**Sliding armrest lid for a car's centre console**

**Who and why**
- The lid closes the storage bin between the front seats and carries a forearm. Short drivers sit too far forward to reach a fixed one.

**Use**
- Slides forward at least 65 mm. Holds at home, fully out and at least once between; 15 to 45 N moves it off a hold.
- One-hand release, 8 to 20 N.
- Opens 85 to 110° and stays where it is let go, slid out or not.
- No rattle.

**Loads**
- Shut: a 500 N elbow on the centre line, 35 mm or more from the nose and the rear end, at every slide position.
- 100 N pull on the release.
- 50 N at the open lid's nose, against its stop.

**Environment**
- -30 to 90 °C. Interior burn test to ISO 3795.

**Limits**
- 400 × 180 mm with the slide home; top at most 75 mm above the console rim.
- 1.5 kg.

**The console (fixed)**
- Hinge axis 7.5 mm above the rim.
- Back face of the bin's rear wall 9 mm ahead of the axis; from 15 mm below the axis it slopes 4° rearward. Screws: three 52 mm below the axis, 33.5 mm apart; two 25.5 mm below, 70 mm apart.
- Latch ledge in the front rim: 2 mm thick, free edge facing forward, 238.3 mm ahead of the axis.
- Flat front rim on both sides of the latch slot. Bin mouth 91 mm wide.

**Business**
- 120,000 a year, at most €16 ex works.
- We are a car-interior supplier with pressing, moulding, machining, welding and assembly. Regular suppliers do die casting, extrusion, roll forming, springs, rubber, foam, textiles, leather, plating, painting and standard hardware.

The designer's answer:

**What slides and what stays**

The first question is whether anything has to slide. The finished lid is about 355 mm long. A fixed one reaching 65 mm further would be 420 mm, over the 400 mm limit, so it slides.

I could slide the whole lid, hinge and latch included. But the console has one ledge, 238.3 mm ahead of the hinge axis, and a latch that moved with the pad would miss it at two of three positions. So I split the lid. A narrow base is hinged and latched to the console, and a pad slides on it. The base nests in a well in the pad's underside, so the pad hides the slide.

The 75 mm of height is spent like this, from the top: skin and foam 11, substrate 2.5, gap 0.5, cross beams 14.5, well floor 2.5, gap 1, base 30, bumpers 3. That makes 65 mm.

**The overhung elbow**

I take 75 mm of travel. The worst load is 500 N, 35 mm behind the nose, with the pad fully out. That is 380 mm ahead of the hinge, and the front bumpers stand at 240 mm. They take 500 × 380 / 240 = 790 N, and the hinge is pulled up with 290 N.

The pad holds on to the base through four posts, 65 mm apart along the car and 87 mm across. The load hangs 154 mm ahead of the front pair. Each front post therefore pushes with 500 × 219 / 65 / 2 = 840 N, and each rear post pulls with 590 N.

The rails are the base's beams. At the foremost detent notch each carries 146 N × 141 mm = 20,600 N·mm. A C section of 22 × 13.5 × 1.2 mm has about 163 mm³ left there, so it sees 126 MPa. Moulding the rails into the case would be cheapest, but 126 MPa is more than twice the yield of PC-ABS. To come down to 25 MPa, the same shape must grow 1.71 times, to 38 × 23 mm. That uses nearly all the spare height and would still bend about ten times as far. Steel S355 it is, at a cost of about 0.2 kg for the pair.

Bought ball slides would run more smoothly, but I expect them to break the €16 limit. A roll-formed rail with a moulded acetal slider in it does the job. The slider is 105 mm long, and the bosses of the rail's own screws end its travel. Small lugs set its fit in height, and a bowed leaf spring presses it sideways so that it does not tap.

Each slider carries a nylon detent plate on two coil springs of about 4.5 N. A 0.9 mm bump with 20° ramps drops into one of three notches, 37.5 mm apart. I estimate 33 N to leave a notch.

In the pad, four beams 1.8 mm thick run across each pair of posts. They take a post's 840 N out to the well's wall, 17.5 mm away. With a strip of floor their modulus is about 440 mm³, which gives 33 MPa.

**Release and hinge**

The latch lever turns on a 4 mm pin in the base. Its paddle lies in a channel under the pad's nose. A 14° pull moves the barb 3.2 mm, and the paddle's tip then clears the channel floor by about 0.6 mm. With 2.3 mm of ledge under the barb, 0.9 mm of clearance remains. The barb hangs almost over the pin, so pulling on the shut lid hardly turns the lever.

The torsion spring has 1.9 mm wire, 5.5 turns on a 7.1 mm mean diameter, and 30° of preload. Its legs flex like another (11 + 19) / (3π × 7.1) = 0.45 turn. At full swing it gives 0.76 N·m, or 9.5 N at 80 mm. With 1.8 mm wire it would be 7.6 N, under the 8 N limit.

To hold the lid open I could use a strut or friction. The lid's moving 1.5 kg acts about 150 mm from the hinge, which is 2.2 N·m. I estimate 2.8 with the pad out. Three bought tolerance rings, squeezed between the pin and the rolled knuckle, slip at 1.5 N·m each, or 4.5 together. Two would hold 3.0, and 7% of wear could then let the lid drop on a hand in the bin. The third adds about 5 N to the lift at the paddle. The rings need no room and cost less than a strut. A knurl under the pin's head is pressed into one ear, so that the pin cannot turn there.

At 98° the console leaf lands on two tabs of the moving leaf. With the pad out, 50 N at the nose makes 21 N·m. Over a leaf 80 mm wide and 2.5 mm thick that is 250 MPa. Across the upper screw holes, 25.5 mm below the pin, 22 N·m acts on the 70 mm left; that is about 300, against 355.

Two hollow EPDM bumpers are squeezed 0.5 mm on the rim to keep the latch from rattling. Two lugs on the cover enter the bin's mouth with about 0.2 mm a side.

**Making 120,000 a year**

At this volume moulds and dies pay for themselves.

- Shell, carrier, substrate, rail case and cover are PC-ABS. Plain ABS softens too near 90 °C under load. Walls are mostly 2.5 mm, with thinner ribs behind the visible faces. Shell, carrier and substrate come off a straight pull; case and cover need side cores for their snaps.
- Lever and sliders are acetal, for low friction on steel.
- The cushion is moulded polyurethane foam. The skin is vacuum-formed vinyl, folded round the substrate. Both must be bought in grades that pass ISO 3795.
- The rails are punched in the coil, roll formed and zinc plated. From 20 to 90 °C the case grows 0.77 mm more than the rail between its screws, so the rear hole is a slot with 0.8 mm each way.
- Both hinge leaves come from progressive dies and are electrocoated.
- Screws, hinge bushes and tolerance rings are bought.

The cover could be screwed on. Ten moulded snap hooks save those screws and the time to drive them, which serves the cost aim, and leave no heads in its face.

**Putting it together**

Glue the cushion to the substrate, then draw the skin over and fold it. Add shell and carrier, and clamp the stack with six screws. Build the hinge separately and press its pin in. Load each slider with its springs and plate and push it into its greased rail. Lay the latch in the case and pass its pin through, then screw down rails and hinge and stick on the felt pads. Lower the base into the pad and drive the four post screws through holes in the rails. The cover snaps on last and traps the latch pin.

**Against the brief**

- Travel and holds: met, 75 mm against 65, and three positions.
- Slide effort: about 33 N estimated, to be tested.
- Release: by calculation 9.5 N at full swing, and 9.5 × 40 / 44 = 8.6 N where the barb leaves the ledge, 10° into the pull. That is near the lower limit. The 1.9 mm wire makes the lid up to a quarter harder to shut than 1.8 mm would. To be tested. Lifting the lid by the paddle then takes (2.2 + 4.5) / 0.32 = 21 N; the buyer must say whether the 20 N limit covers that.
- Opening: met, 98° within 85 to 110°. Out of the car the loose hinge also turns past its shut position.
- Staying put: 4.5 against 2.8 N·m by calculation, to be tested. Rings that have lost more than a third of their grip could still let the lid drop on a hand in the bin. I still need the number of openings from the buyer, and the grip left after them from the rings' maker.
- Rattle: to be tested.
- 500 N: rails and carrier stay below yield as a short load at room temperature. I estimate 155 MPa in the rails with local effects, and about 11 mm of sag at the nose. An elbow near a side edge would put all of this or more on one rail and its posts, and by the same sum take the carrier's beams past their yield. A lasting load would make the plastic creep, and in a hot car there is little margin. The brief asks for the centre line only. If the beams prove too weak at 90 °C, they must be deepened into the 10 mm of spare height; how far has to be worked out. To be tested.
- 100 N on the release: the lever's stop takes about 770 N on four thin ribs, some 45 MPa. To be tested. Acetal would also creep if the lever were held open.
- 50 N on the open lid: the leaf stays below yield by calculation, and I estimate 38 MPa in the case's ribs. To be tested. From about 60 N the leaf would begin to bend for good.
- Temperature and burn test: to be tested. The plastics' stresses above must first be checked against their strength at 90 °C.
- Size: met, about 355 × 162 mm against 400 × 180, and 65 mm above the rim against 75.
- Mass: missed, about 1.65 kg against 1.5. The steel rails are the price of the overhang. The 0.15 kg must come out of the PC-ABS walls; how thin each can go under the elbow has to be worked out, and the pad will sag more. The model that follows still lacks these lighter mouldings, and they must be in before it is released.
- Console fit: met at the nominal sizes, but the ledge's edge must hold within ±0.3 mm, which is tight for a trim part, and the lugs have only 0.2 mm a side in the mouth. The buyer has yet to confirm both tolerances; if they are wider, the barb's swing must grow and the lugs shrink.
- Cost: not costed; pieces and assembly must be priced before release. Roll-formed rails, moulded sliders, snaps and friction rings serve it.

Two more points stay open. The four screws in the well grip only 8.5 mm of the substrate, point included; their hold has to be worked out, and longer screws put into deeper bosses if it is too weak. And with the pad out, the paddle's tip lies about 95 mm behind the nose, so the driver must reach in or push the pad home first. Whether that will do is a question for the buyer.

design.py (build123d, millimetres) builds the pieces and their assembly, and ends with product, the parts list, where each made piece names the folder of its shop programs. Its other words: bodies: what moves as one, the first standing still; joins: how the copies of a body hold; joints: a tree, each at 0 in the pose drawn; holds_by: the pair that keeps a setting, or hand, or load; flexible: thin and springy; stops: copies that meet at the end of a range; followers: pushed along until they touch; springs: their two ends; order: each copy with the way it comes from, and how far; show: about six seconds of the product at work; bends: pressed aside as the other moves; part_of: the larger machine; carries: the load of its use; yearly: how many are made in a year; spec: the ratings, loads, sizes and flows of such a product. Part 1 of 2:

FILE: design.py
"""Sliding armrest lid of a car's centre console, lying on its pad; +x is the car's front."""
from functools import cache
from itertools import accumulate
from math import asin, atan2, cos, degrees, dist, hypot, pi, radians, sin, tan

from build123d import *


WALL, RIB, DRAFT, RIB_DRAFT = 2.5, 1.3, 1, 0.6
FACE = 62  # carrier face, shell rim and cover face
UNDER = FACE - WALL
UP = (Align.CENTER, Align.CENTER, Align.MIN)

# Thread-forming screws
SCREW_D, SCREW_L, LONG_SCREW_L, HEAD_D = 4.2, 13, 19, 8
PILOT_D, CLEAR_D, BOSS_D, TIP_ROOM = 3.3, 4.6, 8.4, 0.9

# Soft pad
PAD_HALF = [(-159, 0), (-158.5, 36), (-156, 60), (-147.5, 72), (-133, 77.5), (-110, 79.5), (-50, 81), (20, 80.5), (92, 78),
            (132, 75), (149, 70), (162.5, 61), (168.5, 48), (170.5, 24), (171, 0)]
WIDEST, SEAM, CROWN_RUN = 18.5, 22, 40
SKIN_T, SKIN_FOLD = 1, 16
DISH_Z, DISH_INSET = 11, 19

# Pad shell; a row is z, rear x, rear corner, waist y, front corner, cheek corner, nose x
SHELL_ROWS = [(SEAM, -151.5, (-137, 76.5), 73.5, (133, 74), (162, 59), 168),
              (45, -167.5, (-156, 78), 78, (144.5, 77), (169.5, 62.5), 173.5),
              (FACE, -177.5, (-166.5, 78.5), 78.5, (152.5, 77.5), (173, 63.5), 176.5)]
SHELL_REAR_Y, SHELL_RADII, RIM_R = 67.5, (8, 22, 12, 6), 1.3
DECK_T, DECK_R = 2, 2.5  # the deck's round edge tucks under the pad
DECK = SEAM + DECK_T
SHELL_RIBS_X, SHELL_RIB_Y, NOSE_RIBS_X = range(-125, 151, 25), 66, (125, 150)

# Pad carrier
WELL_Y, WELL_FRONT, WELL_Z, WELL_R = 61, 86.5, 31, 1.5
CHANNEL_Y, CHANNEL_Z, CHANNEL_R = (34, 36.5), 35.5, 1.5
CHEEK_RIBS_X, GUSSET_END = (112, 138, 158), 165
FLOOR_RIBS_X = (-145, -125, -100, -52, -35, 10, 28, 46, 64, 81.5)
BEAMS, BEAM_T, BEAM_Y, BEAM_Z = (-8.5, -3, 3, 8.5), 1.8, 61, DISH_Z + WALL + 0.5  # deep ribs across each pair of posts
RECESS_D, RECESS_Z, CHANNEL_SEAT = 9.5, DECK + WALL, CHANNEL_Z - 3.5  # no head stands in the paddle's way
WELL_SCREWS = [(x, y) for x in (-100, 10) for y in (-40, 40)]
CHANNEL_SCREWS = [(99, y) for y in (-14.5, 14.5)]
PAD_SCREWS = WELL_SCREWS + CHANNEL_SCREWS

# Rail case and cover
CASE_Y, CASE_REAR, CASE_BOW, CASE_FRONT = WELL_Y - 0.7, -178.5, 3, 83.5
CASE_Z, CASE_RIM = WELL_Z + 1, FACE - 1
CASE_FLOOR, CASE_BOSS_D = CASE_Z + WALL, BOSS_D + 0.2
COVER_GAP, COVER_FRONT = 0.3, 85
COVER_Y = CASE_Y - WALL - COVER_GAP
HINGE_NOTCH_X, HINGE_NOTCH_Y, SLIT_Y = -148, 46.5, 53
LATCH_NOTCH_X, LATCH_NOTCH_Y = 65.5, 26.5
LUGS, LUG_L, LUG_W, LUG_H = [(40, y) for y in (-40, 40)], 16, 11.5, 6
RAIL_Y = 43.5  # each bumper stands over a rail
BUMPERS, BUMPER_D, BUMPER_H, STEM_D = [(76.5, y) for y in (-RAIL_Y, RAIL_Y)], 10.5, 3.5, 3.2
SNAPS_X, SNAP_W, SNAP_T, SNAP_Z, SNAP_BARB = range(-159, 42, 50), 8, 1.6, 47, 1  # the slid pad bares the rear four

# Slide: an acetal slider runs in each of two greased steel rails
TRAVEL, PLAY = 75, 0.25
RAIL_W, RAIL_H, RAIL_T, RAIL_R, RAIL_SLOT = 22, 13.5, 1.2, 1.2, 10
RAIL_TOP = CASE_FLOOR + RAIL_H
ROOF = RAIL_TOP - RAIL_T
SLIDER_X, SLIDER_L, SLIDER_SEAT, LUG_RUN = -58, 105, 3, 12
SLIDER_W, SLIDER_H, SLIDER_Z = RAIL_W - 2 * (RAIL_T + PLAY), RAIL_H - 2 * (RAIL_T + PLAY), CASE_FLOOR + RAIL_T + PLAY
RAIL_X, RAIL_SPAN = SLIDER_X + TRAVEL / 2, SLIDER_L + TRAVEL + CASE_BOSS_D
RAIL_REAR, RAIL_L = RAIL_X - RAIL_SPAN / 2 - 5.5, RAIL_SPAN + 9.4
RAIL_HOLE_D, RAIL_FLOAT, ACCESS_D = SCREW_D + 0.1, 1.6, HEAD_D + 0.5  # the case grows 0.7 more than the rail in the sun
RAIL_SCREWS = [(RAIL_X + s * RAIL_SPAN / 2, y) for s in (-1, 1) for y in (-RAIL_Y, RAIL_Y)]  # their bosses end the travel
POSTS_X = (-77.5, -12.5)  # the pad covers their slots wherever it stands
POSTS = [(x, y) for x in POSTS_X for y in (-RAIL_Y, RAIL_Y)]
# The detent lies behind the rear post, so it seats the slider as an arm does; about 33 N to leave a notch, 17 N between them
DETENT_X, DETENT_L, DETENT_W, DETENT_T, DETENT_RIM, DETENT_PITCH = -97.5, 22, 12, 2.5, 1.5, TRAVEL / 2
BUMP_L, BUMP_H, BUMP_RAMP, NOTCH_W, NOTCH_R = 6, 0.9, 20, 11.5, 0.6  # the bump is wide enough to bridge the screws' way
DETENT_Z, POCKET_FLOOR = ROOF - DETENT_T, 2
SPRING_D, SPRING_WIRE, SPRING_COILS, SPRING_FREE, SPRINGS_X = 7, 0.6, 3, 9, (DETENT_X - 6, DETENT_X + 6)  # 4.5 N each
SPRING_Z = SLIDER_Z + POCKET_FLOOR
# A bowed leaf presses each slider against the far wall of its rail with 13 N
BOW_X, BOW_L, BOW_W, BOW_T, BOW_R, BOW_ANGLE, BOW_FREE = -46, 44, 7.5, 0.5, 10, 10, 9
BOW_RISE = BOW_L / 2 * sin(radians(BOW_ANGLE / 2)) + BOW_R * (1 - cos(radians(BOW_ANGLE / 2))) + BOW_T
BOW_Y = BOW_RISE - RAIL_W / 2 + RAIL_T
GLIDE_L, GLIDE_W, GLIDE_R, GLIDE_T = 10, 16, 2, CASE_Z - WELL_Z  # felt under the rails' front ends keeps the loaded pad off the case

# Hinge; the leaves lie with their outer face on z = 0 and the pin above the origin
HINGE_X, HINGE_Z, HINGE_PIN_D = -163.5, 57.5, 6
AJAR, OPENING = 22, 98  # open, the lid's weight lies 15 degrees or more past the pin
SHEET, BEND_R = 2.5, 2
BEND = BEND_R + SHEET
LEAF_Y, LEAF_L, LEAF_R, LEAF_PIN = 41, 63.5, 6, 9
CRANK_X, CRANK_ANGLE, CRANK_R = 15, 4, 4
CRANK_AXIS = Axis((CRANK_X, 0, SHEET + CRANK_R), (0, -1, 0))
CRANK_L = radians(CRANK_ANGLE) * (CRANK_R + SHEET / 2)
LEAF_HOLES = [(52, -33.5, 8), (52, 0, 6.5), (52, 33.5, 8), (25.5, -35, 6), (25.5, 35, 6)]  # x, y, d: for the console's screws
KNUCKLE_Y, KNUCKLE_R, NECK_ANGLE, CURL = 40, 4, 30, 300  # the neck slopes from the plate to the rolled knuckle
NECK_L = (LEAF_PIN - SHEET - KNUCKLE_R) / sin(radians(NECK_ANGLE))
NECK_X = NECK_L * cos(radians(NECK_ANGLE))
BUSH_L, BUSH_FLANGE_D, BUSH_WALL, END_PLAY = 10, 12, 1, 0.3
# Three corrugated sleeves in the knuckle grip the pin with 4.5 N m; the lid's weight gives 2.2, or 2.8 slid out
SLEEVE_Y, SLEEVE_L, SLEEVE_T, SLEEVE_SQUEEZE, WAVE_R, WAVES = 20.5, 20, 0.25, 0.15, 1, 7
BRACKET_Y, BRACKET_PIN = KNUCKLE_Y + BUSH_WALL + END_PLAY + SHEET, 12.5
BRACKET_Z = HINGE_Z - BRACKET_PIN
LEAF_END = [(NECK_X + SHEET, LEAF_Y), (NECK_X, KNUCKLE_Y)]
# In the car the bumpers stop the lid; the loose leaf goes on until it meets the cover's notch
COVER_EDGE = (HINGE_NOTCH_X - HINGE_X, FACE - HINGE_Z)
OVERTRAVEL = degrees(atan2(*COVER_EDGE) - asin(LEAF_PIN / hypot(*COVER_EDGE)))
TAB_X, TAB_Y, TAB_LOW, PAST = -8, 34, 6, radians(OPENING - 90)
TAB_TOP = BRACKET_PIN + (LEAF_PIN - SHEET) / cos(PAST) + (TAB_X - SHEET) * tan(PAST)
WEB_L = 41.5
BRACKET_EAR = [(WEB_L, 0), (WEB_L, 10, 3), (12, 13.5, 6), (3, 20, 6), (TAB_X + BEND_R, TAB_TOP),
               (TAB_X + BEND_R, TAB_LOW), (-4, TAB_LOW, 1.3), (-4, 0)]  # x, z, corner radius
BRACKET_HOLES = [(x, y) for x in (21.5, 35) for y in (-32, 32)]
HINGE_SCREWS = [(HINGE_X + x, y) for x, y in BRACKET_HOLES]
# The case's ribs take the hinge's load out to its walls; three share the front screws' pull at the open stop
REAR_BOSS_X, FRONT_BOSS_X = (x for x, _ in HINGE_SCREWS[::2])
HINGE_RIBS_X = (HINGE_X - 2, HINGE_X + 12, REAR_BOSS_X, (REAR_BOSS_X + FRONT_BOSS_X) / 2, FRONT_BOSS_X, RAIL_REAR - 2)
PIN_HEAD_D, PIN_HEAD_T, PIN_SHANK_D, KNURL_D, POINT_L = 9, 1.8, HINGE_PIN_D - 0.03, HINGE_PIN_D + 0.25, 1.5
HINGE_PIN_L = 2 * BRACKET_Y + POINT_L

# Latch; the lever's origin is on its pin
LATCH_X, LATCH_Z, LATCH_SWING = 73, 54, 14
LEVER_Y, LEVER_TOP, LEVER_GAP, LEVER_L, LEVER_R = 25.5, 7, 12, 79.5, 12
LEVER_UNDER = LEVER_TOP - WALL
BEAD_X, BEAD_Y, BEAD_R, BEAD_Z = 9, 22.2, 3.2, 6.6
SCOOP = [(43, 0), (58, 4.5), (74, -2.5)]  # x and rise at its start, crest and end
HOOK_W, HOOK_X, HOOK_TOP, BARB_Z, STEM_X = 15.5, (-0.5, 7), 17, 13, 3.3  # the barb swings 3.2, off a ledge of 2 to 2.6
RAMP_RUN, RAMP_R = 3, 6.7  # the ramp steepens toward the barb's tip, and shuts with an even 40 to 50 N
TAIL_X, TAIL_Z = -12, (-3, 1.5)
KEELS_Y, KEEL_T, KEEL_Z = (14.6, 18.4), 1.8, -3.5  # ribs under the paddle, which meet its stop
KEEL, TIES_X = [(2, -6), (7, KEEL_Z), (32, KEEL_Z), (56, 0), (71, 5)], (22, 29, 36)  # their lower edge (x, z) and cross ribs
BAY_Y = LEVER_Y + 0.5
LATCH_PIN_D, LATCH_PIN_L, LATCH_HEAD_D, LATCH_HEAD_T, LATCH_BORE = 4, 58.5, 6.5, 1.5, 4.2
LATCH_PIN_Y = BAY_Y + WALL + 0.1
WIRE, COIL_TURNS, COIL_PITCH, SPRING_LEGS, SPRING_PRELOAD = 1.9, 5.5, 2.1, (11, 19), 30  # 9.5 N at the paddle's tip
COIL_R, COIL_L, SEAT_W = LEVER_UNDER - WIRE / 2, COIL_TURNS * COIL_PITCH, WIRE + 0.4


def prism(shape, z0, z1, taper=0):
    """An outline raised or sunk from z0 to z1; it narrows on the way by taper."""
    way = (0, 0, abs(z1 - z0))
    solids = [Solid.extrude_taper(f, way, taper) if taper else Solid.extrude(f, way) for f in shape.faces()]
    return Compound([(s if z1 > z0 else s.mirror(Plane.XY)).moved(Pos(0, 0, z0)) for s in solids])


def rounded(*corners):
    """An outline through corners (x, y) or (x, y, radius)."""
    with BuildSketch() as outline:
        Polygon(*[c[:2] for c in corners], align=None)
        for x, y, *radius in corners:
            if radius:
                fillet(outline.vertices().sort_by_distance((x, y))[0], *radius)
    return outline.sketch


def both_sides(half):
    return rounded(*[(x, -y, *r) for x, y, *r in half[::-1]], *half)


def box(x0, x1, y0, y1, z0, z1, taper=0):
    face = Face.make_rect(abs(x1 - x0), abs(y1 - y0)).moved(Pos((x0 + x1) / 2, (y0 + y1) / 2))
    return prism(face, z0, z1, taper)


def pegs(points, d, z0, z1, taper=RIB_DRAFT):
    """Bosses or cored holes, d across at z0."""
    with BuildSketch() as rounds:
        with Locations(*points):
            Circle(d / 2)
    return prism(rounds.sketch, z0, z1, taper)


def rib(x0, x1, y0, y1, z0, z1, thick=RIB):
    """A rib along x or y, from its root at z0 to its top at z1."""
    half = thick / 2 + abs(z1 - z0) * tan(radians(RIB_DRAFT)) / 2
    return box(x0 - half, x1 + half, y0 - half, y1 + half, z0, z1, RIB_DRAFT)


def pad_outline(z, inset):
    rear, front, wide = PAD_HALF[0][0], PAD_HALF[-1][0], max(y for _, y in PAD_HALF)
    mid, kx, ky = (rear + front) / 2, 1 - 2 * inset / (front - rear), 1 - inset / wide
    run = list(accumulate(map(dist, PAD_HALF, PAD_HALF[1:]), initial=0))
    side = Edge.make_spline([(mid + (x - mid) * kx, y * ky, z) for x, y in PAD_HALF], [(0, ky, 0), (0, -ky, 0)], parameters=run, scale=False)
    return Wire([side, side.mirror(Plane.XZ)])


@cache
def crown(depth):
    """The pad's dome, so deep under its outer face."""
    turns = [radians(a) for a in (8, 20, 35, 52, 70, 90)]
    return Solid.make_loft([pad_outline(WIDEST - (WIDEST - depth) * cos(t) / cos(turns[0]),
                                        CROWN_RUN - (CROWN_RUN - depth) * sin(t)) for t in turns])


@cache
def shoulder(depth):
    """The pad's round edge toward the shell."""
    r = SEAM - WIDEST - depth
    turns = [radians(a) for a in (0, 20, 40, 60, 80)]
    return Solid.make_loft([pad_outline(WIDEST + r * sin(t) / sin(turns[-1]), depth + r * (1 - cos(t))) for t in turns])


@cache
def dish(depth):
    """The substrate's sunken middle, with walls at 45 degrees."""
    inset, z = DISH_INSET + 1.4 * depth, DISH_Z + depth
    return Solid.make_loft([pad_outline(h, inset + WIDEST - h) for h in (z, SEAM + 1)], ruled=True)


def make_skin():
    with BuildPart() as skin:
        add([crown(0), shoulder(0)])
        add([crown(SKIN_T), shoulder(SKIN_T)], mode=Mode.SUBTRACT)
        extrude(Face(pad_outline(WIDEST, SKIN_FOLD)), SEAM, dir=(0, 0, 1), mode=Mode.SUBTRACT)
    return skin.part


def make_cushion():
    with BuildPart() as cushion:
        add(crown(SKIN_T))
        add(dish(0), mode=Mode.SUBTRACT)
    return cushion.part


def beam_room():
    """The way for the carrier's beams through the shell's deck and the substrate's ribs."""
    return [box(x + BEAMS[0] - 2, x + BEAMS[-1] + 2, -BEAM_Y - 1.5, BEAM_Y + 1.5, DECK + 1, DISH_Z, DRAFT) for x in POSTS_X]


def substrate_pilots():
    return pegs(PAD_SCREWS, PILOT_D, SEAM, CHANNEL_SEAT - LONG_SCREW_L - TIP_ROOM)


def make_pad_substrate():
    floor = DISH_Z + WALL
    with BuildPart() as ribs:
        for x in (*FLOOR_RIBS_X[2:-1], CHANNEL_SCREWS[0][0]):
            add(rib(x, x, -70, 70, floor - 1, SEAM))
        for _, y in WELL_SCREWS[:2] + CHANNEL_SCREWS:
            add(rib(-150, 165, y, y, floor - 1, SEAM))
        add(dish(WALL / 2), mode=Mode.INTERSECT)
        add(beam_room(), mode=Mode.SUBTRACT)
    with BuildPart() as substrate:
        add([shoulder(SKIN_T), dish(0) & box(-200, 200, -100, 100, 0, WIDEST + 1)])
        add(dish(WALL), mode=Mode.SUBTRACT)
        add(ribs)
        add(pegs(PAD_SCREWS, BOSS_D, floor, SEAM))
        add(substrate_pilots(), mode=Mode.SUBTRACT)
    return substrate.part


def shell_outline(row, inset):
    z, rear, corner, waist, front, cheek, nose = row
    with BuildSketch() as outline:
        with BuildLine():
            Polyline((rear, 0), (rear, SHELL_REAR_Y), corner)
            ThreePointArc(corner, (0, waist), front)
            Line(front, cheek)
            mirror(about=Plane.XZ)
            ThreePointArc(cheek, (nose, 0), (cheek[0], -cheek[1]))
        make_face()
        for x, r in zip((rear, corner[0], front[0], cheek[0]), SHELL_RADII):
            fillet([v for v in outline.vertices() if abs(v.X - x) < 0.01 and abs(v.Y) > 1], r)
        if inset:
            offset(amount=-inset)
    return outline.face().outer_wire().moved(Pos(0, 0, z))


@cache
def shell_body(inset):
    return Solid.make_loft([shell_outline(row, inset) for row in SHELL_ROWS], ruled=True)


def shell_room(inset, floor):
    room = (shell_body(inset) & box(-200, 200, -100, 100, floor, FACE + 1)).solid()
    return room.fillet(1.2, room.edges().group_by(Axis.Z)[0])


def well(grow=0, corner=Solid.fillet):
    """The carrier's hollow for the base, open to the rear."""
    hollow = box(-260, WELL_FRONT + grow, -WELL_Y - grow, WELL_Y + grow, FACE, WELL_Z - grow, DRAFT).solid()
    return corner(hollow, WELL_R + grow, hollow.edges().group_by(Axis.Z)[0])


def channel(grow=0, corner=Solid.fillet):
    """The finger channel, which widens toward the front."""
    rear, front = (y + grow for y in CHANNEL_Y)
    hollow = prism(both_sides([(190, front), (80, rear)]), FACE, CHANNEL_Z - grow, 3).solid()
    return corner(hollow, 2 + grow, hollow.edges().group_by(Axis.Z)[0].sort_by(SortBy.LENGTH)[2:])


def rear_opening():
    return box(-260, -130, -65.5, 65.5, FACE, WELL_Z, 7)


def make_pad_shell():
    with BuildPart() as ribs:  # they carry the carrier's face
        for x in SHELL_RIBS_X:
            add(rib(x, x, SHELL_RIB_Y, 85, SEAM, UNDER))
        for x in NOSE_RIBS_X:
            add(rib(x, x, 0, 85, SEAM, CHANNEL_Z - WALL))
        mirror(about=Plane.XZ)
        add(shell_room(WALL / 2, DECK - 1), mode=Mode.INTERSECT)
    with BuildPart() as shell:
        add(shell_body(0))
        fillet(shell.edges().group_by(Axis.Z)[-1], RIM_R)
        fillet(shell.edges().group_by(Axis.Z)[0], DECK_R)
        add([shell_room(WALL, DECK), rear_opening(), channel(), *beam_room()], mode=Mode.SUBTRACT)
        add(ribs)
        add(pegs(PAD_SCREWS, CLEAR_D, SEAM, DECK, 0), mode=Mode.SUBTRACT)
    return shell.part


def carrier_holes():
    return [pegs(WELL_SCREWS, RECESS_D, WELL_Z, RECESS_Z), pegs(WELL_SCREWS, CLEAR_D, RECESS_Z, DECK, 0),
            pegs(CHANNEL_SCREWS, ACCESS_D, CHANNEL_Z, CHANNEL_SEAT), pegs(CHANNEL_SCREWS, CLEAR_D + 0.2, CHANNEL_SEAT, DECK),
            pegs(POSTS, PILOT_D + 0.1, SLIDER_Z, SLIDER_Z + SLIDER_SEAT - LONG_SCREW_L - TIP_ROOM)]


def make_pad_carrier():
    floor, root = WELL_Z - WALL, WELL_Z + 3
    with BuildPart() as beams:  # they take the posts' loads out to the well's walls
        for x in POSTS_X:
            add([rib(x + step, x + step, -WELL_Y - 1, WELL_Y + 1, root, BEAM_Z, BEAM_T) for step in BEAMS])
            add([rib(x + BEAMS[0], x + BEAMS[-1], y, y, root, BEAM_Z, BEAM_T) for y in (-RAIL_Y, RAIL_Y)])
        with BuildSketch(Plane.YZ):
            half = [(BEAM_Y + 2, root), (BEAM_Y + 1.5, DECK), (BEAM_Y, DECK), (BEAM_Y - DECK + BEAM_Z, BEAM_Z)]
            add(rounded(*half, *[(-y, z) for y, z in half[::-1]]))
        extrude(amount=100, both=True, mode=Mode.INTERSECT)
    with BuildPart() as carrier:
        add([box(-200, 200, -100, 100, UNDER, FACE), well(WALL), channel(WALL)])
        # a grid of ribs under the well and the channel stands on the shell's deck; a thin gusset carries each cheek
        for x in FLOOR_RIBS_X:
            add(rib(x, x, -WELL_Y, WELL_Y, root, DECK))
        for x in CHEEK_RIBS_X:
            add(rib(x, x, -CHANNEL_Y[0], CHANNEL_Y[0], CHANNEL_Z, DECK))
        for s in -1, 1:
            add([rib(FLOOR_RIBS_X[0], WELL_FRONT, s * y, s * y, root, DECK) for y in (RAIL_Y, WELL_Y + 0.5)])
            add(rib(FLOOR_RIBS_X[-2], CHEEK_RIBS_X[0], s * CHANNEL_Y[0], s * CHANNEL_Y[0], CHANNEL_Z, DECK))
            gusset = rib(WELL_FRONT + 1, GUSSET_END, s * (WELL_Y + 1), s * (WELL_Y + 1), UNDER, WELL_Z, RIB - 0.1).solid()
            add(gusset.split(Plane((GUSSET_END, 0, UNDER), z_dir=(WELL_Z - UNDER, 0, GUSSET_END - WELL_FRONT - 5))))
        add(beams.part)
        add([well(), channel()], mode=Mode.SUBTRACT)
        fillet([e for e in carrier.edges().group_by(Axis.Z)[-1] if 30 < abs(e.center().Y) < 40 and e.center().X > 100], CHANNEL_R)
        add(shell_body(WALL + 0.2) + beam_room(), mode=Mode.INTERSECT)
        # the screws' cups and bosses, and the sliders' posts
        add([pegs(WELL_SCREWS, RECESS_D + 4, floor, DECK), pegs(CHANNEL_SCREWS, BOSS_D + 0.6, CHANNEL_SEAT, DECK),
             pegs(CHANNEL_SCREWS, ACCESS_D + 4, CHANNEL_Z - WALL, CHANNEL_SEAT - WALL)])
        add([pegs(POSTS, BOSS_D, floor, BEAM_Z + 3), pegs(POSTS, BOSS_D, WELL_Z, SLIDER_Z)])
        for hole in carrier_holes():
            add(hole, mode=Mode.SUBTRACT)
    return carrier.part

def make_slider():
    end, side, edge = SLIDER_L / 2, SLIDER_W / 2, SLIDER_W / 2 - RAIL_R - 0.1
    rear, front = (x - SLIDER_X for x in POSTS_X)
    with BuildPart() as slider:
        add([box(-end, end, -side, side, POCKET_FLOOR, z, RIB_DRAFT) for z in (0, SLIDER_H)])
        chamfer(slider.edges().group_by(Axis.Z)[0] + slider.edges().group_by(Axis.Z)[-1], RAIL_R)
        # the lugs: the rear ones run on the rail's lips, the front ones on its roof, and two on its far wall
        for s in -1, 1:
            add(box(rear - LUG_RUN / 2, rear + LUG_RUN / 2, s * RAIL_SLOT / 2, s * edge, 0, -PLAY))
            add(box(front - LUG_RUN / 2 - 1, front + LUG_RUN / 2 - 1, s * DETENT_W / 2, s * edge, SLIDER_H, SLIDER_H + PLAY))
            add(box(s * (end - 2), s * (end - 8), side - 1, side + PLAY, POCKET_FLOOR, POCKET_FLOOR + 3))
        with BuildSketch(Plane.XY.offset(POCKET_FLOOR)):  # the detent's pocket, a cell between the screws, and the side spring's bay
            with Locations((DETENT_X - SLIDER_X, 0)):
                RectangleRounded(DETENT_L + 0.2, DETENT_W + 0.4, 1)
            with Locations(((rear + front) / 2 + 1, 1)):
                RectangleRounded(front - rear - 16, SLIDER_W - 2 * WALL - 2, 1.5)
            with Locations((BOW_X - SLIDER_X, BOW_Y)):
                Rectangle(BOW_L + 3, side, align=(Align.CENTER, Align.MAX))
        extrude(amount=SLIDER_H, taper=-RIB_DRAFT, mode=Mode.SUBTRACT)
        with BuildSketch(Plane.XY.offset(SLIDER_SEAT)):  # the screws' wells
            for x, length in (rear, 13), (front, ACCESS_D):
                with Locations((x, 0)):
                    RectangleRounded(length, NOTCH_W, 2)
        extrude(amount=SLIDER_H, taper=-RIB_DRAFT, mode=Mode.SUBTRACT)
        add(pegs([(rear, 0), (front, 0)], CLEAR_D, 0, SLIDER_SEAT, 0), mode=Mode.SUBTRACT)
        add(pegs([(x - SLIDER_X, 0) for x in SPRINGS_X], SPRING_D - 3, POCKET_FLOOR, POCKET_FLOOR + 2))
    return slider.part


def make_detent_plate():  # its rim keeps it in its pocket, and its chamfers lead it into the rail
    with BuildPart() as plate:
        with BuildSketch(Plane.XY.offset(-DETENT_RIM)):
            RectangleRounded(DETENT_L, DETENT_W, 1.2)
        extrude(amount=DETENT_RIM + DETENT_T, taper=RIB_DRAFT)
        chamfer(plate.edges().group_by(Axis.Z)[-1], 0.8)
        with BuildSketch(Plane.XZ):
            with Locations((0, DETENT_T + BUMP_H / 2)):
                Trapezoid(BUMP_L, BUMP_H, BUMP_RAMP)
        extrude(amount=DETENT_W / 2 - 0.9, both=True)
        with BuildSketch():
            RectangleRounded(DETENT_L - 2.4, DETENT_W - 3, 1)
        extrude(amount=-DETENT_RIM, mode=Mode.SUBTRACT)
    return plate.part


def make_detent_spring():
    with BuildPart() as spring:
        Cylinder(SPRING_D / 2, DETENT_Z - SPRING_Z, align=UP)
        Hole(SPRING_D / 2 - SPRING_WIRE)
    return spring.part


def make_side_spring():  # its crest touches y = 0
    with BuildPart() as bow:
        with BuildSketch():
            with BuildLine():
                crest = CenterArc((0, BOW_R + BOW_T), BOW_R + BOW_T / 2, -90 - BOW_ANGLE / 2, BOW_ANGLE)
                PolarLine(crest @ 0, BOW_L / 2, direction=-(crest % 0))
                PolarLine(crest @ 1, BOW_L / 2, direction=crest % 1)
            trace(line_width=BOW_T)
        extrude(amount=BOW_W)
    return bow.part


def make_glide_pad():
    with BuildPart() as pad:
        with BuildSketch():
            RectangleRounded(GLIDE_L, GLIDE_W, GLIDE_R)
        extrude(amount=GLIDE_T)
    return pad.part


def rail_holes():
    """In the rail's roof, from its rear end: three notches, the way for the sliders' screws, and a slot and a hole for its own."""
    notches = [DETENT_X - RAIL_REAR + n * DETENT_PITCH for n in range(3)]
    return notches, [x - RAIL_REAR for x in POSTS_X], *[x - RAIL_REAR for x, _ in RAIL_SCREWS[::2]]


def make_guide_rail():
    notches, ways, rear, front = rail_holes()
    with BuildPart() as rail:
        with BuildSketch(Plane.YZ):
            RectangleRounded(RAIL_W, RAIL_H, RAIL_R + RAIL_T, align=(Align.CENTER, Align.MIN))
            offset(amount=-RAIL_T, mode=Mode.SUBTRACT)
            Rectangle(RAIL_SLOT, RAIL_H, mode=Mode.SUBTRACT)
        extrude(amount=RAIL_L)
        with BuildSketch(Plane.XY.offset(RAIL_H)):
            with Locations(*[(x, 0) for x in notches]):
                RectangleRounded(BUMP_L, NOTCH_W, NOTCH_R)
            with Locations(*[(x, 0) for x in ways]):
                Circle(ACCESS_D / 2)
            with Locations((rear, 0)):
                SlotCenterToCenter(RAIL_FLOAT, RAIL_HOLE_D)
            with Locations((front, 0)):
                Circle(RAIL_HOLE_D / 2)
        extrude(amount=-RAIL_T, mode=Mode.SUBTRACT)
    return rail.part


def case_plan(inset):
    y, rear, front = CASE_Y - inset, CASE_REAR + inset, CASE_FRONT - inset
    with BuildSketch() as plan:
        with BuildLine():
            Polyline((rear + CASE_BOW, -y), (front, -y), (front, y), (rear + CASE_BOW, y))
            ThreePointArc((rear + CASE_BOW, y), (rear, 0), (rear + CASE_BOW, -y))
        make_face()
        fillet(plan.vertices().group_by(Axis.X)[0], 4.5 - inset)
        fillet(plan.vertices().group_by(Axis.X)[-1], 12 - inset)
    return plan.sketch


def case_body(inset):
    body = prism(case_plan(inset), CASE_RIM, CASE_Z + inset, DRAFT).solid()
    return body.fillet(WALL + 1 - inset, body.edges().group_by(Axis.Z)[0])


def case_notches():
    """The front wall is lowered under the cover and the paddle, and further to the keels' stops; the spring's leg lies in one of two slots."""
    far = CASE_FRONT + 5
    stop = box(LATCH_X, far, KEELS_Y[0] - KEEL_T, BAY_Y - 1, FACE + 5, LATCH_Z + KEEL_Z, RIB_DRAFT)
    stop = stop.rotate(Axis((LATCH_X, 0, LATCH_Z), (0, 1, 0)), LATCH_SWING) & box(LATCH_X + 4, far, -BAY_Y, BAY_Y, CASE_Z, UNDER)
    return [box(LATCH_X, far, -COVER_Y - COVER_GAP, COVER_Y + COVER_GAP, FACE, UNDER),
            box(LATCH_X, far, -BAY_Y, BAY_Y, UNDER, LATCH_Z - 0.5, RIB_DRAFT), stop, stop.mirror(Plane.XZ),
            *[box(LATCH_X, far, y - SEAT_W / 2 - 0.1, y + SEAT_W / 2 + 0.1, UNDER, LATCH_Z - LEVER_UNDER, RIB_DRAFT)
              for y in (-COIL_L / 2, COIL_L / 2)]]


def case_slots():
    x0, x1 = POSTS_X[0], POSTS_X[1] + TRAVEL
    with BuildSketch() as slots:
        with Locations(*[((x0 + x1) / 2, y) for _, y in POSTS[:2]]):
            SlotCenterToCenter(x1 - x0, BOSS_D + 2)
    return prism(slots.sketch, CASE_Z, CASE_FLOOR + 1)


def case_side_cores(reach):
    """On the +y side: the windows for the cover's hooks, the way in for the latch pin, and its bearing."""
    with BuildPart() as cores:
        for x in SNAPS_X:
            add(box(x - SNAP_W / 2 - 0.5, x + SNAP_W / 2 + 0.5, COVER_Y - 1, reach, SNAP_Z - 4.5, SNAP_Z))
        with Locations(Plane.XZ * Pos(LATCH_X, LATCH_Z, -reach)):
            Cylinder(LATCH_HEAD_D / 2 + 0.5, reach - LATCH_PIN_Y, align=UP)
            Cylinder(LATCH_BORE / 2 - 0.05, reach - BAY_Y + 1, align=UP)
        with Locations(Plane.XZ * Pos(LATCH_X, LATCH_Z, -LATCH_PIN_Y)):
            Cone(LATCH_BORE / 2 + 0.45, LATCH_BORE / 2 - 0.05, 0.5, align=UP)
    return cores.part


def case_pilots():
    return [pegs(HINGE_SCREWS, PILOT_D, BRACKET_Z, BRACKET_Z + SHEET - SCREW_L - TIP_ROOM),
            pegs(RAIL_SCREWS, PILOT_D, ROOF, RAIL_TOP - SCREW_L - TIP_ROOM)]


def cradle(y, r):
    """A rib that holds a round of the latch on its axis while the pin goes in."""
    seat = Pos(LATCH_X, y, LATCH_Z) * Cylinder(r + 0.5, 2 * RIB, rotation=(90, 0, 0), mode=Mode.PRIVATE).solid()
    return rib(LATCH_X + TAIL_X + 1, LATCH_X + 4, y, y, CASE_FLOOR, LATCH_Z - r / 2) - seat


def make_rail_case():
    tail, front, side = LATCH_X + TAIL_X, CASE_FRONT - WALL + 0.5, CASE_Y - WALL
    with BuildPart() as half:
        # the latch bay: a bearing wall, and the rest for the lever's tail
        add(box(tail - 0.5, front, BAY_Y - 0.3, BAY_Y + WALL + 0.3, CASE_FLOOR, UNDER, RIB_DRAFT))
        add(box(tail - 0.5, tail + 2, -1, BAY_Y + 1, CASE_FLOOR, LATCH_Z + TAIL_Z[0], RIB_DRAFT))
        add([cradle(LEVER_GAP + 1, LEVER_TOP), cradle(COIL_L / 2 - 3, LEVER_UNDER)])
        # ribs under the moving leaf, which rise beside it to the cover; one ties the rail's boss to them
        for x in HINGE_RIBS_X:
            add([rib(x, x, -1, side, CASE_FLOOR, BRACKET_Z), rib(x, x, SLIT_Y - 4, side, CASE_FLOOR, UNDER)])
        x, y = HINGE_RIBS_X[-1], HINGE_SCREWS[-1][1]
        add([rib(CASE_REAR + CASE_BOW, x, y, y, CASE_FLOOR, BRACKET_Z), rib(HINGE_X + 12, RAIL_SCREWS[0][0], RAIL_Y, RAIL_Y, CASE_FLOOR, BRACKET_Z)])
        split(bisect_by=Plane.XZ, keep=Keep.BOTTOM)
    with BuildPart() as case:
        add(case_body(0))
        add(case_body(WALL), mode=Mode.SUBTRACT)
        add([half.part, half.part.mirror(Plane.XZ)])
        add([pegs(HINGE_SCREWS, CASE_BOSS_D, CASE_FLOOR, BRACKET_Z), pegs(RAIL_SCREWS, CASE_BOSS_D, CASE_FLOOR, ROOF)])
        cores = case_side_cores(CASE_Y + 1)
        for cut in [*case_notches(), case_slots(), *case_pilots(), cores, cores.mirror(Plane.XZ)]:
            add(cut, mode=Mode.SUBTRACT)
    return case.part


def lugs(inset):
    with BuildSketch() as plan:
        with Locations(*LUGS):
            RectangleRounded(LUG_L - 2 * inset, LUG_W - 2 * inset, 3.5 - inset * 0.8)
    return prism(plan.sketch, FACE, FACE + LUG_H - inset, 8) + prism(plan.sketch, UNDER, FACE)


def make_base_cover():
    with BuildPart() as half:
        # a long rib, and a tube under the bumper, bear on the rail; a rib from the tube keeps the latch pin in
        (x, y), bore = RAIL_SCREWS[-1], 10.4
        add(rib(HINGE_X + WEB_L + 4, x - bore, y - 8.2, y - 8.2, UNDER, RAIL_TOP))
        add([pegs([(x, y)], bore + 2 * RIB, UNDER, RAIL_TOP), rib(LATCH_X, LATCH_X, LATCH_PIN_Y + LATCH_HEAD_T + 1, y, UNDER, LATCH_Z - 2)])
        add(pegs([(x, y)], bore, UNDER, RAIL_TOP, -RIB_DRAFT), mode=Mode.SUBTRACT)
        for x in [HINGE_X + WEB_L + 4] + [x + 16 for x in SNAPS_X[1:]]:
            add(rib(x, x, -1, COVER_Y - 2, UNDER, UNDER - 4))
        # each barb's back slopes 45 degrees and bears on its window's edge: it needs no overtravel, and lets go when the cover is prised
        arm, back = COVER_Y - 0.2, SNAP_Z + 0.45
        for x in SNAPS_X:
            with BuildPart(mode=Mode.PRIVATE) as hook:
                with BuildSketch(Plane.YZ.offset(x)):
                    Polygon((arm - SNAP_T - 0.3, UNDER), (arm - SNAP_T + 0.2, SNAP_Z - 4), (arm - 0.3, SNAP_Z - 4),
                            (arm + SNAP_BARB, back - SNAP_BARB - 0.5), (arm + SNAP_BARB, back - SNAP_BARB), (arm, back), (arm, UNDER), align=None)
                extrude(amount=SNAP_W, both=True)
                add(box(x - SNAP_W / 2, x + SNAP_W / 2, 0, 70, UNDER, SNAP_Z - 5, DRAFT), mode=Mode.INTERSECT)
            add(hook.part)
        split(bisect_by=Plane.XZ, keep=Keep.BOTTOM)
    with BuildPart() as cover:
        with BuildSketch(Plane.XY.offset(UNDER)) as plan:
            add(case_plan(WALL + COVER_GAP))
            with Locations((COVER_FRONT - 20, 0)):
                RectangleRounded(40, 2 * COVER_Y, 1.5)
            with Locations((CASE_REAR, 0)):
                RectangleRounded(2 * (HINGE_NOTCH_X - CASE_REAR), 2 * HINGE_NOTCH_Y, 5, mode=Mode.SUBTRACT)
                Rectangle(2 * (CASE_BOW + WALL + 1), 2 * SLIT_Y, mode=Mode.SUBTRACT)
            with Locations((COVER_FRONT, 0)):
                RectangleRounded(2 * (COVER_FRONT - LATCH_NOTCH_X), 2 * LATCH_NOTCH_Y, 2.5, mode=Mode.SUBTRACT)
            fillet([v for v in plan.vertices().group_by(Axis.X)[-1] if abs(v.Y) < LATCH_NOTCH_Y + 1], 3.5)
            fillet([v for v in plan.vertices() if abs(abs(v.Y) - HINGE_NOTCH_Y) < 0.01 and v.X < HINGE_X], 2)
            with Locations(*BUMPERS):
                Circle(STEM_D / 2, mode=Mode.SUBTRACT)
        extrude(amount=WALL)
        add(lugs(0))
        fillet(cover.edges().group_by(Axis.Z)[-1], 1.2)
        add([half.part, half.part.mirror(Plane.XZ)])
        add(lugs(2), mode=Mode.SUBTRACT)
    return cover.part


def make_bumper():
    r, stem = BUMPER_D / 2, STEM_D / 2
    with BuildPart() as bumper:
        with BuildSketch(Plane.XZ):  # 40 Shore A on a thin skirt: 17 N/mm, squeezed 0.5 when shut; the hub lands after 1 and takes an elbow
            add(rounded((0, -WALL - 3.5), (stem - 0.6, -WALL - 3.5), (stem + 0.5, -WALL - 0.6), (stem + 0.5, -WALL), (stem, -WALL),
                        (stem, 1), (r - 2.2, 1), (r - 2, 2.2), (r - 1.1, 2.2), (r - 0.9, 0), (r, 0), (r - 0.3, BUMPER_H, 0.6),
                        (1.4, BUMPER_H, 0.6), (1.1, 2), (0, 2)))
        revolve(axis=Axis.Z)
    return bumper.part


def rise(x):
    """The height of the paddle's rim over its straight part: it follows the scoop in one smooth line."""
    (x0, z0), (x1, z1) = [(SCOOP[0][0] - 4, 0), SCOOP[1]] if x < SCOOP[1][0] else [SCOOP[1], (SCOOP[2][0] + 3, SCOOP[2][1])]
    return z0 + (z1 - z0) * (1 - cos(pi * min(max((x - x0) / (x1 - x0), 0), 1))) / 2


def below_scoop(z, x0=0):
    """All that lies under the paddle's line at height z, from x0 forward."""
    with BuildPart() as below:
        with BuildSketch(Plane.XZ):
            with BuildLine():
                arc = ThreePointArc([(x, z + h) for x, h in SCOOP])
                Polyline(arc @ 1, (130, (arc @ 1).Y), (130, -40), (x0, -40), (x0, z), arc @ 0)
            make_face()
        extrude(amount=60, both=True)
    return below.part


def lever_hollows():
    """The gap between the ears, which runs up to the barb, and the hollow in each ear."""
    ear = box(-4.5, BEAD_X + 1, LEVER_GAP + WALL, LEVER_Y - WALL, -LEVER_TOP - 1, LEVER_UNDER, DRAFT).solid()
    ear = ear.fillet(4, ear.edges().group_by(Axis.Z)[-1].sort_by(Axis.X)[:1])
    return [box(-20, STEM_X + 0.3, -LEVER_GAP - 0.2, LEVER_GAP + 0.2, -LEVER_TOP - 1, BARB_Z, DRAFT), ear, ear.mirror(Plane.XZ)]


def make_latch_lever():
    corner = LEVER_L - LEVER_R
    side = [(x, BEAD_Y) for x in range(BEAD_X, int(corner), 3)]
    side += [(corner + LEVER_R * sin(radians(a)), BEAD_Y - LEVER_R * (1 - cos(radians(a)))) for a in range(0, 91, 15)]
    side += [(LEVER_L, y) for y in (7, 3.5)]
    path = [(x, y, BEAD_Z + rise(x)) for x, y in side + [(LEVER_L, 0)] + [(x, -y) for x, y in side[::-1]]]
    with BuildPart() as paddle:
        with BuildSketch(Plane.XY.offset(-5)) as plan:
            with Locations((STEM_X - 1, 0)):
                Rectangle(LEVER_L - STEM_X + 1, 2 * BEAD_Y, align=(Align.MIN, Align.CENTER))
            fillet(plan.vertices().group_by(Axis.X)[-1], LEVER_R)
        extrude(amount=20)
        add(below_scoop(LEVER_TOP), mode=Mode.INTERSECT)
        with BuildLine():
            rim = Spline(path, tangents=[(1, 0, 0), (-1, 0, 0)])
        with BuildSketch(Plane.YZ.offset(BEAD_X)):
            with Locations((BEAD_Y, BEAD_Z)):
                Circle(BEAD_R)
        sweep(binormal=rim.moved(Pos(0, 0, 10)))
        add(below_scoop(LEVER_UNDER), mode=Mode.SUBTRACT)
    with BuildPart() as hook:
        with BuildSketch(Plane.XZ) as profile:
            tip, back = HOOK_X
            with BuildLine():
                ramp = RadiusArc((tip, BARB_Z + 0.5), (tip + RAMP_RUN, HOOK_TOP), RAMP_R)
                Polyline(ramp @ 0, (tip, LEVER_TOP), (back, LEVER_TOP), (back - 0.7, HOOK_TOP), ramp @ 1)
            make_face()
            fillet(profile.vertices().group_by(Axis.Y)[-1], 1.2)
        extrude(amount=HOOK_W, both=True)
        add(box(-5, 15, -HOOK_W / 2, HOOK_W / 2, LEVER_TOP, HOOK_TOP + 1, DRAFT), mode=Mode.INTERSECT)
        for y in (-6, 0, 6):
            gusset = box(HOOK_X[1] - 1, HOOK_X[1] + 4, y - 0.9, y + 0.9, LEVER_TOP, LEVER_TOP + 6.5, DRAFT).solid()
            add(gusset.fillet(3.5, gusset.edges().group_by(Axis.Z)[-1].sort_by(Axis.X)[-1:]))
    with BuildPart() as keels:  # four run from the bore to under the scoop; cross ribs tie a fifth between them
        for y in KEELS_Y:
            add(rib(-LEVER_TOP, LEVER_L, y, y, LEVER_TOP + SCOOP[1][1], -LEVER_TOP, KEEL_T))
        mirror(about=Plane.XZ)
        for x in TIES_X:
            add(rib(x, x, -KEELS_Y[1], KEELS_Y[1], LEVER_TOP, KEEL_Z, KEEL_T))
        add(rib(SPRING_LEGS[0] + 4, LEVER_L, 0, 0, LEVER_TOP + SCOOP[1][1], KEEL_Z, KEEL_T))
        with BuildSketch(Plane.XZ):
            Circle(LEVER_TOP - 0.5)
            Polygon(*KEEL, (KEEL[-1][0], HOOK_TOP), (KEEL[0][0], HOOK_TOP), align=None)
        extrude(amount=LEVER_Y, both=True, mode=Mode.INTERSECT)
        add(below_scoop(LEVER_TOP - 1, -LEVER_TOP), mode=Mode.INTERSECT)
    with BuildPart() as lever:
        with BuildSketch(Plane.XZ):
            Circle(LEVER_TOP)
            Polygon((0, 0), (7, 0), (7.3, LEVER_UNDER), (BEAD_X, LEVER_UNDER), (BEAD_X, LEVER_TOP), (0, LEVER_TOP), align=None)
            Polygon((TAIL_X, TAIL_Z[0]), (0, TAIL_Z[0]), (0, TAIL_Z[1]), (TAIL_X, TAIL_Z[1]), align=None)
        extrude(amount=LEVER_Y, both=True)
        add(box(0, BEAD_X + 1, -LEVER_GAP, LEVER_GAP, -LEVER_TOP - 1, LEVER_UNDER), mode=Mode.SUBTRACT)
        add([paddle.part, hook.part])
        for side in -1, 1:  # a groove for the spring's leg
            y = COIL_L / 2 + side * (SEAT_W + RIB) / 2
            add(rib(SPRING_LEGS[0] + 3, SPRING_LEGS[1] + 1, y, y, LEVER_UNDER, LEVER_UNDER - WIRE))
        add(lever_hollows(), mode=Mode.SUBTRACT)
        add(keels.part)
        Cylinder(LATCH_BORE / 2, 2 * LEVER_Y, rotation=(90, 0, 0), mode=Mode.SUBTRACT)
    return lever.part


def make_latch_spring():  # one leg under the paddle, one on the case's sill
    with BuildPart() as spring:
        with BuildLine():
            Helix(COIL_PITCH, COIL_L, COIL_R)
        with BuildSketch(Plane.XZ):
            with Locations((COIL_R, 0)):
                Circle(WIRE / 2)
        sweep(is_frenet=True)
        for end, leg in zip(spring.faces().filter_by(GeomType.PLANE).sort_by(Axis.Z), SPRING_LEGS):
            extrude(end, leg, dir=(0, -1, 0))
    return spring.part


def pin_section(d, length, head_d, head_t, knurl_d=None):
    """A headed and pointed pin's corners (r, z, radius); its head bears on z = 0."""
    neck = [(knurl_d / 2, 0, 0.2), (knurl_d / 2, SHEET), (d / 2, SHEET + 0.3)] if knurl_d else [(d / 2, 0, 0.2)]
    return [(0, -head_t), (head_d / 2, -head_t, 0.3), (head_d / 2, 0, 0.3), *neck, (d / 2, length - POINT_L), (d / 2 - 0.7, length), (0, length)]


LATCH_PIN = pin_section(LATCH_PIN_D, LATCH_PIN_L, LATCH_HEAD_D, LATCH_HEAD_T)


def make_latch_pin():
    with BuildPart() as pin:
        with BuildSketch(Plane.XZ):
            add(rounded(*LATCH_PIN))
        revolve(axis=Axis.Z)
    return pin.part


def make_hinge_pin():  # hardened and ground; a knurl under its head cuts into the far ear and takes the friction's torque
    with BuildPart() as pin:
        with BuildSketch(Plane.XZ):
            add(rounded(*pin_section(PIN_SHANK_D, HINGE_PIN_L, PIN_HEAD_D, PIN_HEAD_T, KNURL_D)))
        revolve(axis=Axis.Z)
    return pin.part


def bent_u(half, height):
    """The section of a U of sheet, standing on its back."""
    with BuildSketch() as section:
        RectangleRounded(2 * half, 4 * height, BEND, align=(Align.CENTER, Align.MIN))
        offset(amount=-SHEET, mode=Mode.SUBTRACT)
        Rectangle(4 * half, 2 * height, mode=Mode.INTERSECT)
    return section.sketch

def make_fixed_leaf():
    with BuildPart() as plate:
        with BuildSketch():
            add(both_sides([(LEAF_L - CRANK_L, LEAF_Y, LEAF_R), (CRANK_X, LEAF_Y)]))
            for x, y, d in LEAF_HOLES:
                with Locations((x - CRANK_L, y)):
                    Circle(d / 2, mode=Mode.SUBTRACT)
        extrude(amount=SHEET)
    with BuildPart() as knuckle:
        with BuildSketch(Plane.XZ.offset(-KNUCKLE_Y)):
            with BuildLine():
                turn = JernArc((NECK_X, SHEET / 2), (-1, 0), KNUCKLE_R + SHEET / 2, -NECK_ANGLE)
                neck = PolarLine(turn @ 1, NECK_L, direction=turn % 1)
                JernArc(neck @ 1, neck % 1, KNUCKLE_R + SHEET / 2, -CURL)
            trace(line_width=SHEET)
        extrude(amount=2 * KNUCKLE_Y)
    with BuildPart() as leaf:
        with BuildSketch():
            add(both_sides([(CRANK_X, LEAF_Y), *LEAF_END]))
        extrude(amount=SHEET)
        revolve(leaf.faces().sort_by(Axis.X)[-1], CRANK_AXIS, CRANK_ANGLE)
        add([plate.part.rotate(CRANK_AXIS, CRANK_ANGLE), knuckle.part])
    return leaf.part


def make_moving_leaf():
    with BuildPart() as leaf:
        with BuildSketch(Plane.YZ):
            add(bent_u(BRACKET_Y, 2 * BRACKET_PIN))
        extrude(amount=WEB_L, both=True)
        with BuildSketch(Plane.XZ):
            add(rounded(*BRACKET_EAR))
            with Locations((0, BRACKET_PIN)):
                Circle(HINGE_PIN_D / 2, mode=Mode.SUBTRACT)
        extrude(amount=BRACKET_Y + 1, both=True, mode=Mode.INTERSECT)
        # a tab turned in from each ear stops the open lid
        with BuildSketch(Plane.XY.offset(TAB_LOW)):
            with Locations(Pos(TAB_X - SHEET, 0) * Rot(0, 0, -90)):
                add(bent_u(BRACKET_Y, BEND))
            Rectangle(WEB_L, 2 * TAB_Y, mode=Mode.SUBTRACT)
        extrude(amount=TAB_TOP - TAB_LOW)
        add(pegs(BRACKET_HOLES, CLEAR_D, 0, SHEET, 0), mode=Mode.SUBTRACT)
    return leaf.part


def make_hinge_bush():  # plastic, so it follows the rolled bore; its flange is trapped between knuckle and ear
    with BuildPart() as bush:
        with Locations((0, 0, BUSH_WALL - BUSH_L)):
            Cylinder(KNUCKLE_R, BUSH_L, align=UP)
        chamfer(bush.edges().sort_by(Axis.Z)[0], 0.3)
        Cylinder(BUSH_FLANGE_D / 2, BUSH_WALL, align=UP)
        Hole(HINGE_PIN_D / 2 + 0.01)
    return bush.part


def make_friction_sleeve():  # drawn free: the pin squeezes its waves against the knuckle, and slips in it
    with BuildPart() as sleeve:
        with BuildSketch():
            for inset, mode in (0, Mode.ADD), (SLEEVE_T, Mode.SUBTRACT):
                Circle(PIN_SHANK_D / 2 - SLEEVE_SQUEEZE + SLEEVE_T - inset, mode=mode)
                with PolarLocations(KNUCKLE_R + 0.02 - WAVE_R, WAVES, -45, 315):
                    Circle(WAVE_R - inset, mode=mode)
            Rectangle(0.6, KNUCKLE_R, align=(Align.CENTER, Align.MAX), mode=Mode.SUBTRACT)
        extrude(amount=SLEEVE_L / 2, both=True)
    return sleeve.part


def make_screw(length):
    with BuildPart() as screw:
        with BuildSketch(Plane.XZ):
            add(rounded((0, -length), (0.4, -length), (SCREW_D / 2, 3.4 - length), (SCREW_D / 2, 0), (HEAD_D / 2, 0), (HEAD_D / 2, 3.5, 1.5), (0, 3.5)))
        revolve(axis=Axis.Z)
        with BuildSketch(Plane.XY.offset(1.7)):
            Rectangle(4.2, 1)
            Rectangle(1, 4.2)
        extrude(amount=2, mode=Mode.SUBTRACT)
    return screw.part


if __name__ == "__main__":
    screw, long_screw, rail, bush = make_screw(SCREW_L), make_screw(LONG_SCREW_L), make_guide_rail(), make_hinge_bush()
    slider, plate, spring, bow = make_slider(), make_detent_plate(), make_detent_spring(), make_side_spring()
    bumper, sleeve, glide, sides = make_bumper(), make_friction_sleeve(), make_glide_pad(), (RAIL_Y, -RAIL_Y)
    hinge, latch = Pos(HINGE_X, 0, HINGE_Z), Pos(LATCH_X, 0, LATCH_Z)
    leaf = hinge * Rot(0, -90 - AJAR, 0)
    assembly = Compound(children=[
        Location() * make_skin(),  # Skin-1
        Location() * make_cushion(),  # Cushion-1
        Location() * make_pad_substrate(),  # Pad substrate-1
        Location() * make_pad_shell(),  # Pad shell-1
        Location() * make_pad_carrier(),  # Pad carrier-1
        *[Pos(x, y, RECESS_Z) * screw for x, y in WELL_SCREWS],  # Screw
        *[Pos(x, y, CHANNEL_SEAT) * long_screw for x, y in CHANNEL_SCREWS],  # Long screw
        *[Pos(SLIDER_X, y, SLIDER_Z) * slider for y in sides],  # Slider
        *[Pos(x, y, SLIDER_Z + SLIDER_SEAT) * long_screw for x, y in POSTS],  # Long screw
        *[Pos(x, y, SPRING_Z) * spring for y in sides for x in SPRINGS_X],  # Detent spring
        *[Pos(DETENT_X, y, DETENT_Z) * plate for y in sides],  # Detent plate
        *[Pos(BOW_X, y + BOW_Y - BOW_RISE, SPRING_Z) * bow for y in sides],  # Side spring
        Location() * make_rail_case(),  # Rail case-1
        *[Pos(x, y, WELL_Z) * glide for x, y in RAIL_SCREWS[2:]],  # Glide pad
        *[Pos(RAIL_REAR, y, CASE_FLOOR) * rail for y in sides],  # Guide rail
        *[Pos(x, y, RAIL_TOP) * screw for x, y in RAIL_SCREWS],  # Screw
        Pos(HINGE_X, 0, BRACKET_Z) * make_moving_leaf(),  # Moving leaf-1
        *[Pos(x, y, BRACKET_Z + SHEET) * screw for x, y in HINGE_SCREWS],  # Screw
        leaf * Pos(0, 0, -LEAF_PIN) * make_fixed_leaf(),  # Fixed leaf-1
        *[hinge * Pos(0, s * KNUCKLE_Y, 0) * Rot(-90 * s, 0, 0) * bush for s in (1, -1)],  # Hinge bush
        *[leaf * Pos(0, s * SLEEVE_Y, 0) * Rot(90, 0, 0) * sleeve for s in (1, -1, 0)],  # Friction sleeve
        hinge * Pos(0, BRACKET_Y, 0) * Rot(90, 0, 0) * make_hinge_pin(),  # Hinge pin-1
        latch * make_latch_lever(),  # Latch lever-1
        latch * Pos(0, -COIL_L / 2, 0) * Rot(0, 90, 0) * Rot(-90, 0, 0) * make_latch_spring(),  # Latch spring-1
        latch * Pos(0, LATCH_PIN_Y, 0) * Rot(90, 0, 0) * make_latch_pin(),  # Latch pin-1
        Location() * make_base_cover(),  # Base cover-1
        *[Pos(x, y, FACE) * bumper for x, y in BUMPERS],  # Bumper
    ])


def made(name, material, finish, **more):
    return {name: {"folder": name.lower().replace(" ", "_"), "material": material, "finish": finish, **more}}


def put(names, way=(0, 0, 1), travel=60):
    return {"put": names if isinstance(names, list) else [names], "from": way, "travel": travel}


def copies(name, first, last):
    return [f"{name}-{n}" for n in range(first, last + 1)]


def slide_steps(n):
    """The slider goes into the rail's rear end, front first, with a thumb on its detent."""
    return [{"put": [f"Slider-{n}"]}, put(copies("Detent spring", 2 * n - 1, 2 * n), travel=20), put([f"Detent plate-{n}", f"Side spring-{n}"], travel=20),
            {**put(f"Guide rail-{n}", (1, 0, 0), SLIDER_L + 20), "aside": {f"Detent plate-{n}": [0, 0, -BUMP_H]}}]


TRIM, STEEL = "#35363b plastic", "#1e1f22 paint"
HINGE_RANGE = [-AJAR - OVERTRAVEL, OPENING - AJAR]
LEAF_SEAT = Plane(Pos(HINGE_X, 0, HINGE_Z) * Rot(0, -90 - AJAR, 0) * Pos(LEAF_HOLES[1][0], 0, -LEAF_PIN))
DETENTS = [(1, "far detent", RAIL_Y), (2, "near detent", -RAIL_Y)]
product = {
    "name": "Sliding console armrest lid",
    "yearly": 120000,
    "part_of": "car centre console",
    "pieces": {
        **made("Skin", "PVC", "#2e2e32 plastic", flexible=True, set=True),  # soft, heat-stabilised vinyl
        **made("Cushion", "foam", "#d9cfa8 plastic"),  # polyurethane
        **made("Pad substrate", "PC-ABS", "black plastic"),
        **made("Pad shell", "PC-ABS", TRIM),
        **made("Pad carrier", "PC-ABS", TRIM),
        **made("Slider", "acetal (POM)", "white plastic"),
        **made("Detent plate", "PA6", "black plastic"),
        **made("Detent spring", "spring steel", "steel"),
        **made("Side spring", "stainless spring steel 301", "stainless steel", flexible=True),
        **made("Guide rail", "structural steel S355", "zinc steel"),
        **made("Glide pad", "felt", "black felt"),
        **made("Rail case", "PC-ABS", TRIM),
        **made("Base cover", "PC-ABS", TRIM),
        **made("Bumper", "rubber EPDM", "black rubber"),
        **made("Latch lever", "acetal (POM)", TRIM),
        **made("Latch pin", "cold-heading steel C10C", "blackened steel"),
        **made("Latch spring", "spring steel", "blackened steel"),
        **made("Fixed leaf", "structural steel S355", STEEL),
        **made("Moving leaf", "structural steel S355", STEEL),
        **made("Hinge pin", "case-hardening steel 16MnCr5", "blackened steel"),
        "Hinge bush": {"bought": "flanged plastic bush 6 x 8 x 10, flange 12", "material": "acetal (POM)", "finish": "black plastic", "grams": 0.4},
        "Friction sleeve": {"bought": "tolerance ring for friction hinges 6 x 8 x 20, greased, slips at 1.5 N m",
                            "material": "stainless spring steel 301", "finish": "stainless steel", "grams": 1, "flexible": True},
        "Screw": {"bought": f"TAPPING {SCREW_D}x{SCREW_L}", "finish": "blackened steel"},
        "Long screw": {"bought": f"TAPPING {SCREW_D}x{LONG_SCREW_L}", "finish": "blackened steel"},
    },
    "bodies": {
        "pad": ["Pad carrier-1"],
        "base": ["Rail case-1", "Base cover-1", "Bumper-1", "Bumper-2", "Guide rail-1", "Guide rail-2", "Moving leaf-1", "Hinge pin-1",
                 "Latch pin-1", "Latch spring-1", *copies("Glide pad", 1, 2), *copies("Screw", 5, 12)],
        "leaf": ["Fixed leaf-1", *copies("Hinge bush", 1, 2), *copies("Friction sleeve", 1, 3)],
        "lever": ["Latch lever-1"],
        "far detent": ["Detent plate-1"],
        "near detent": ["Detent plate-2"],
    },
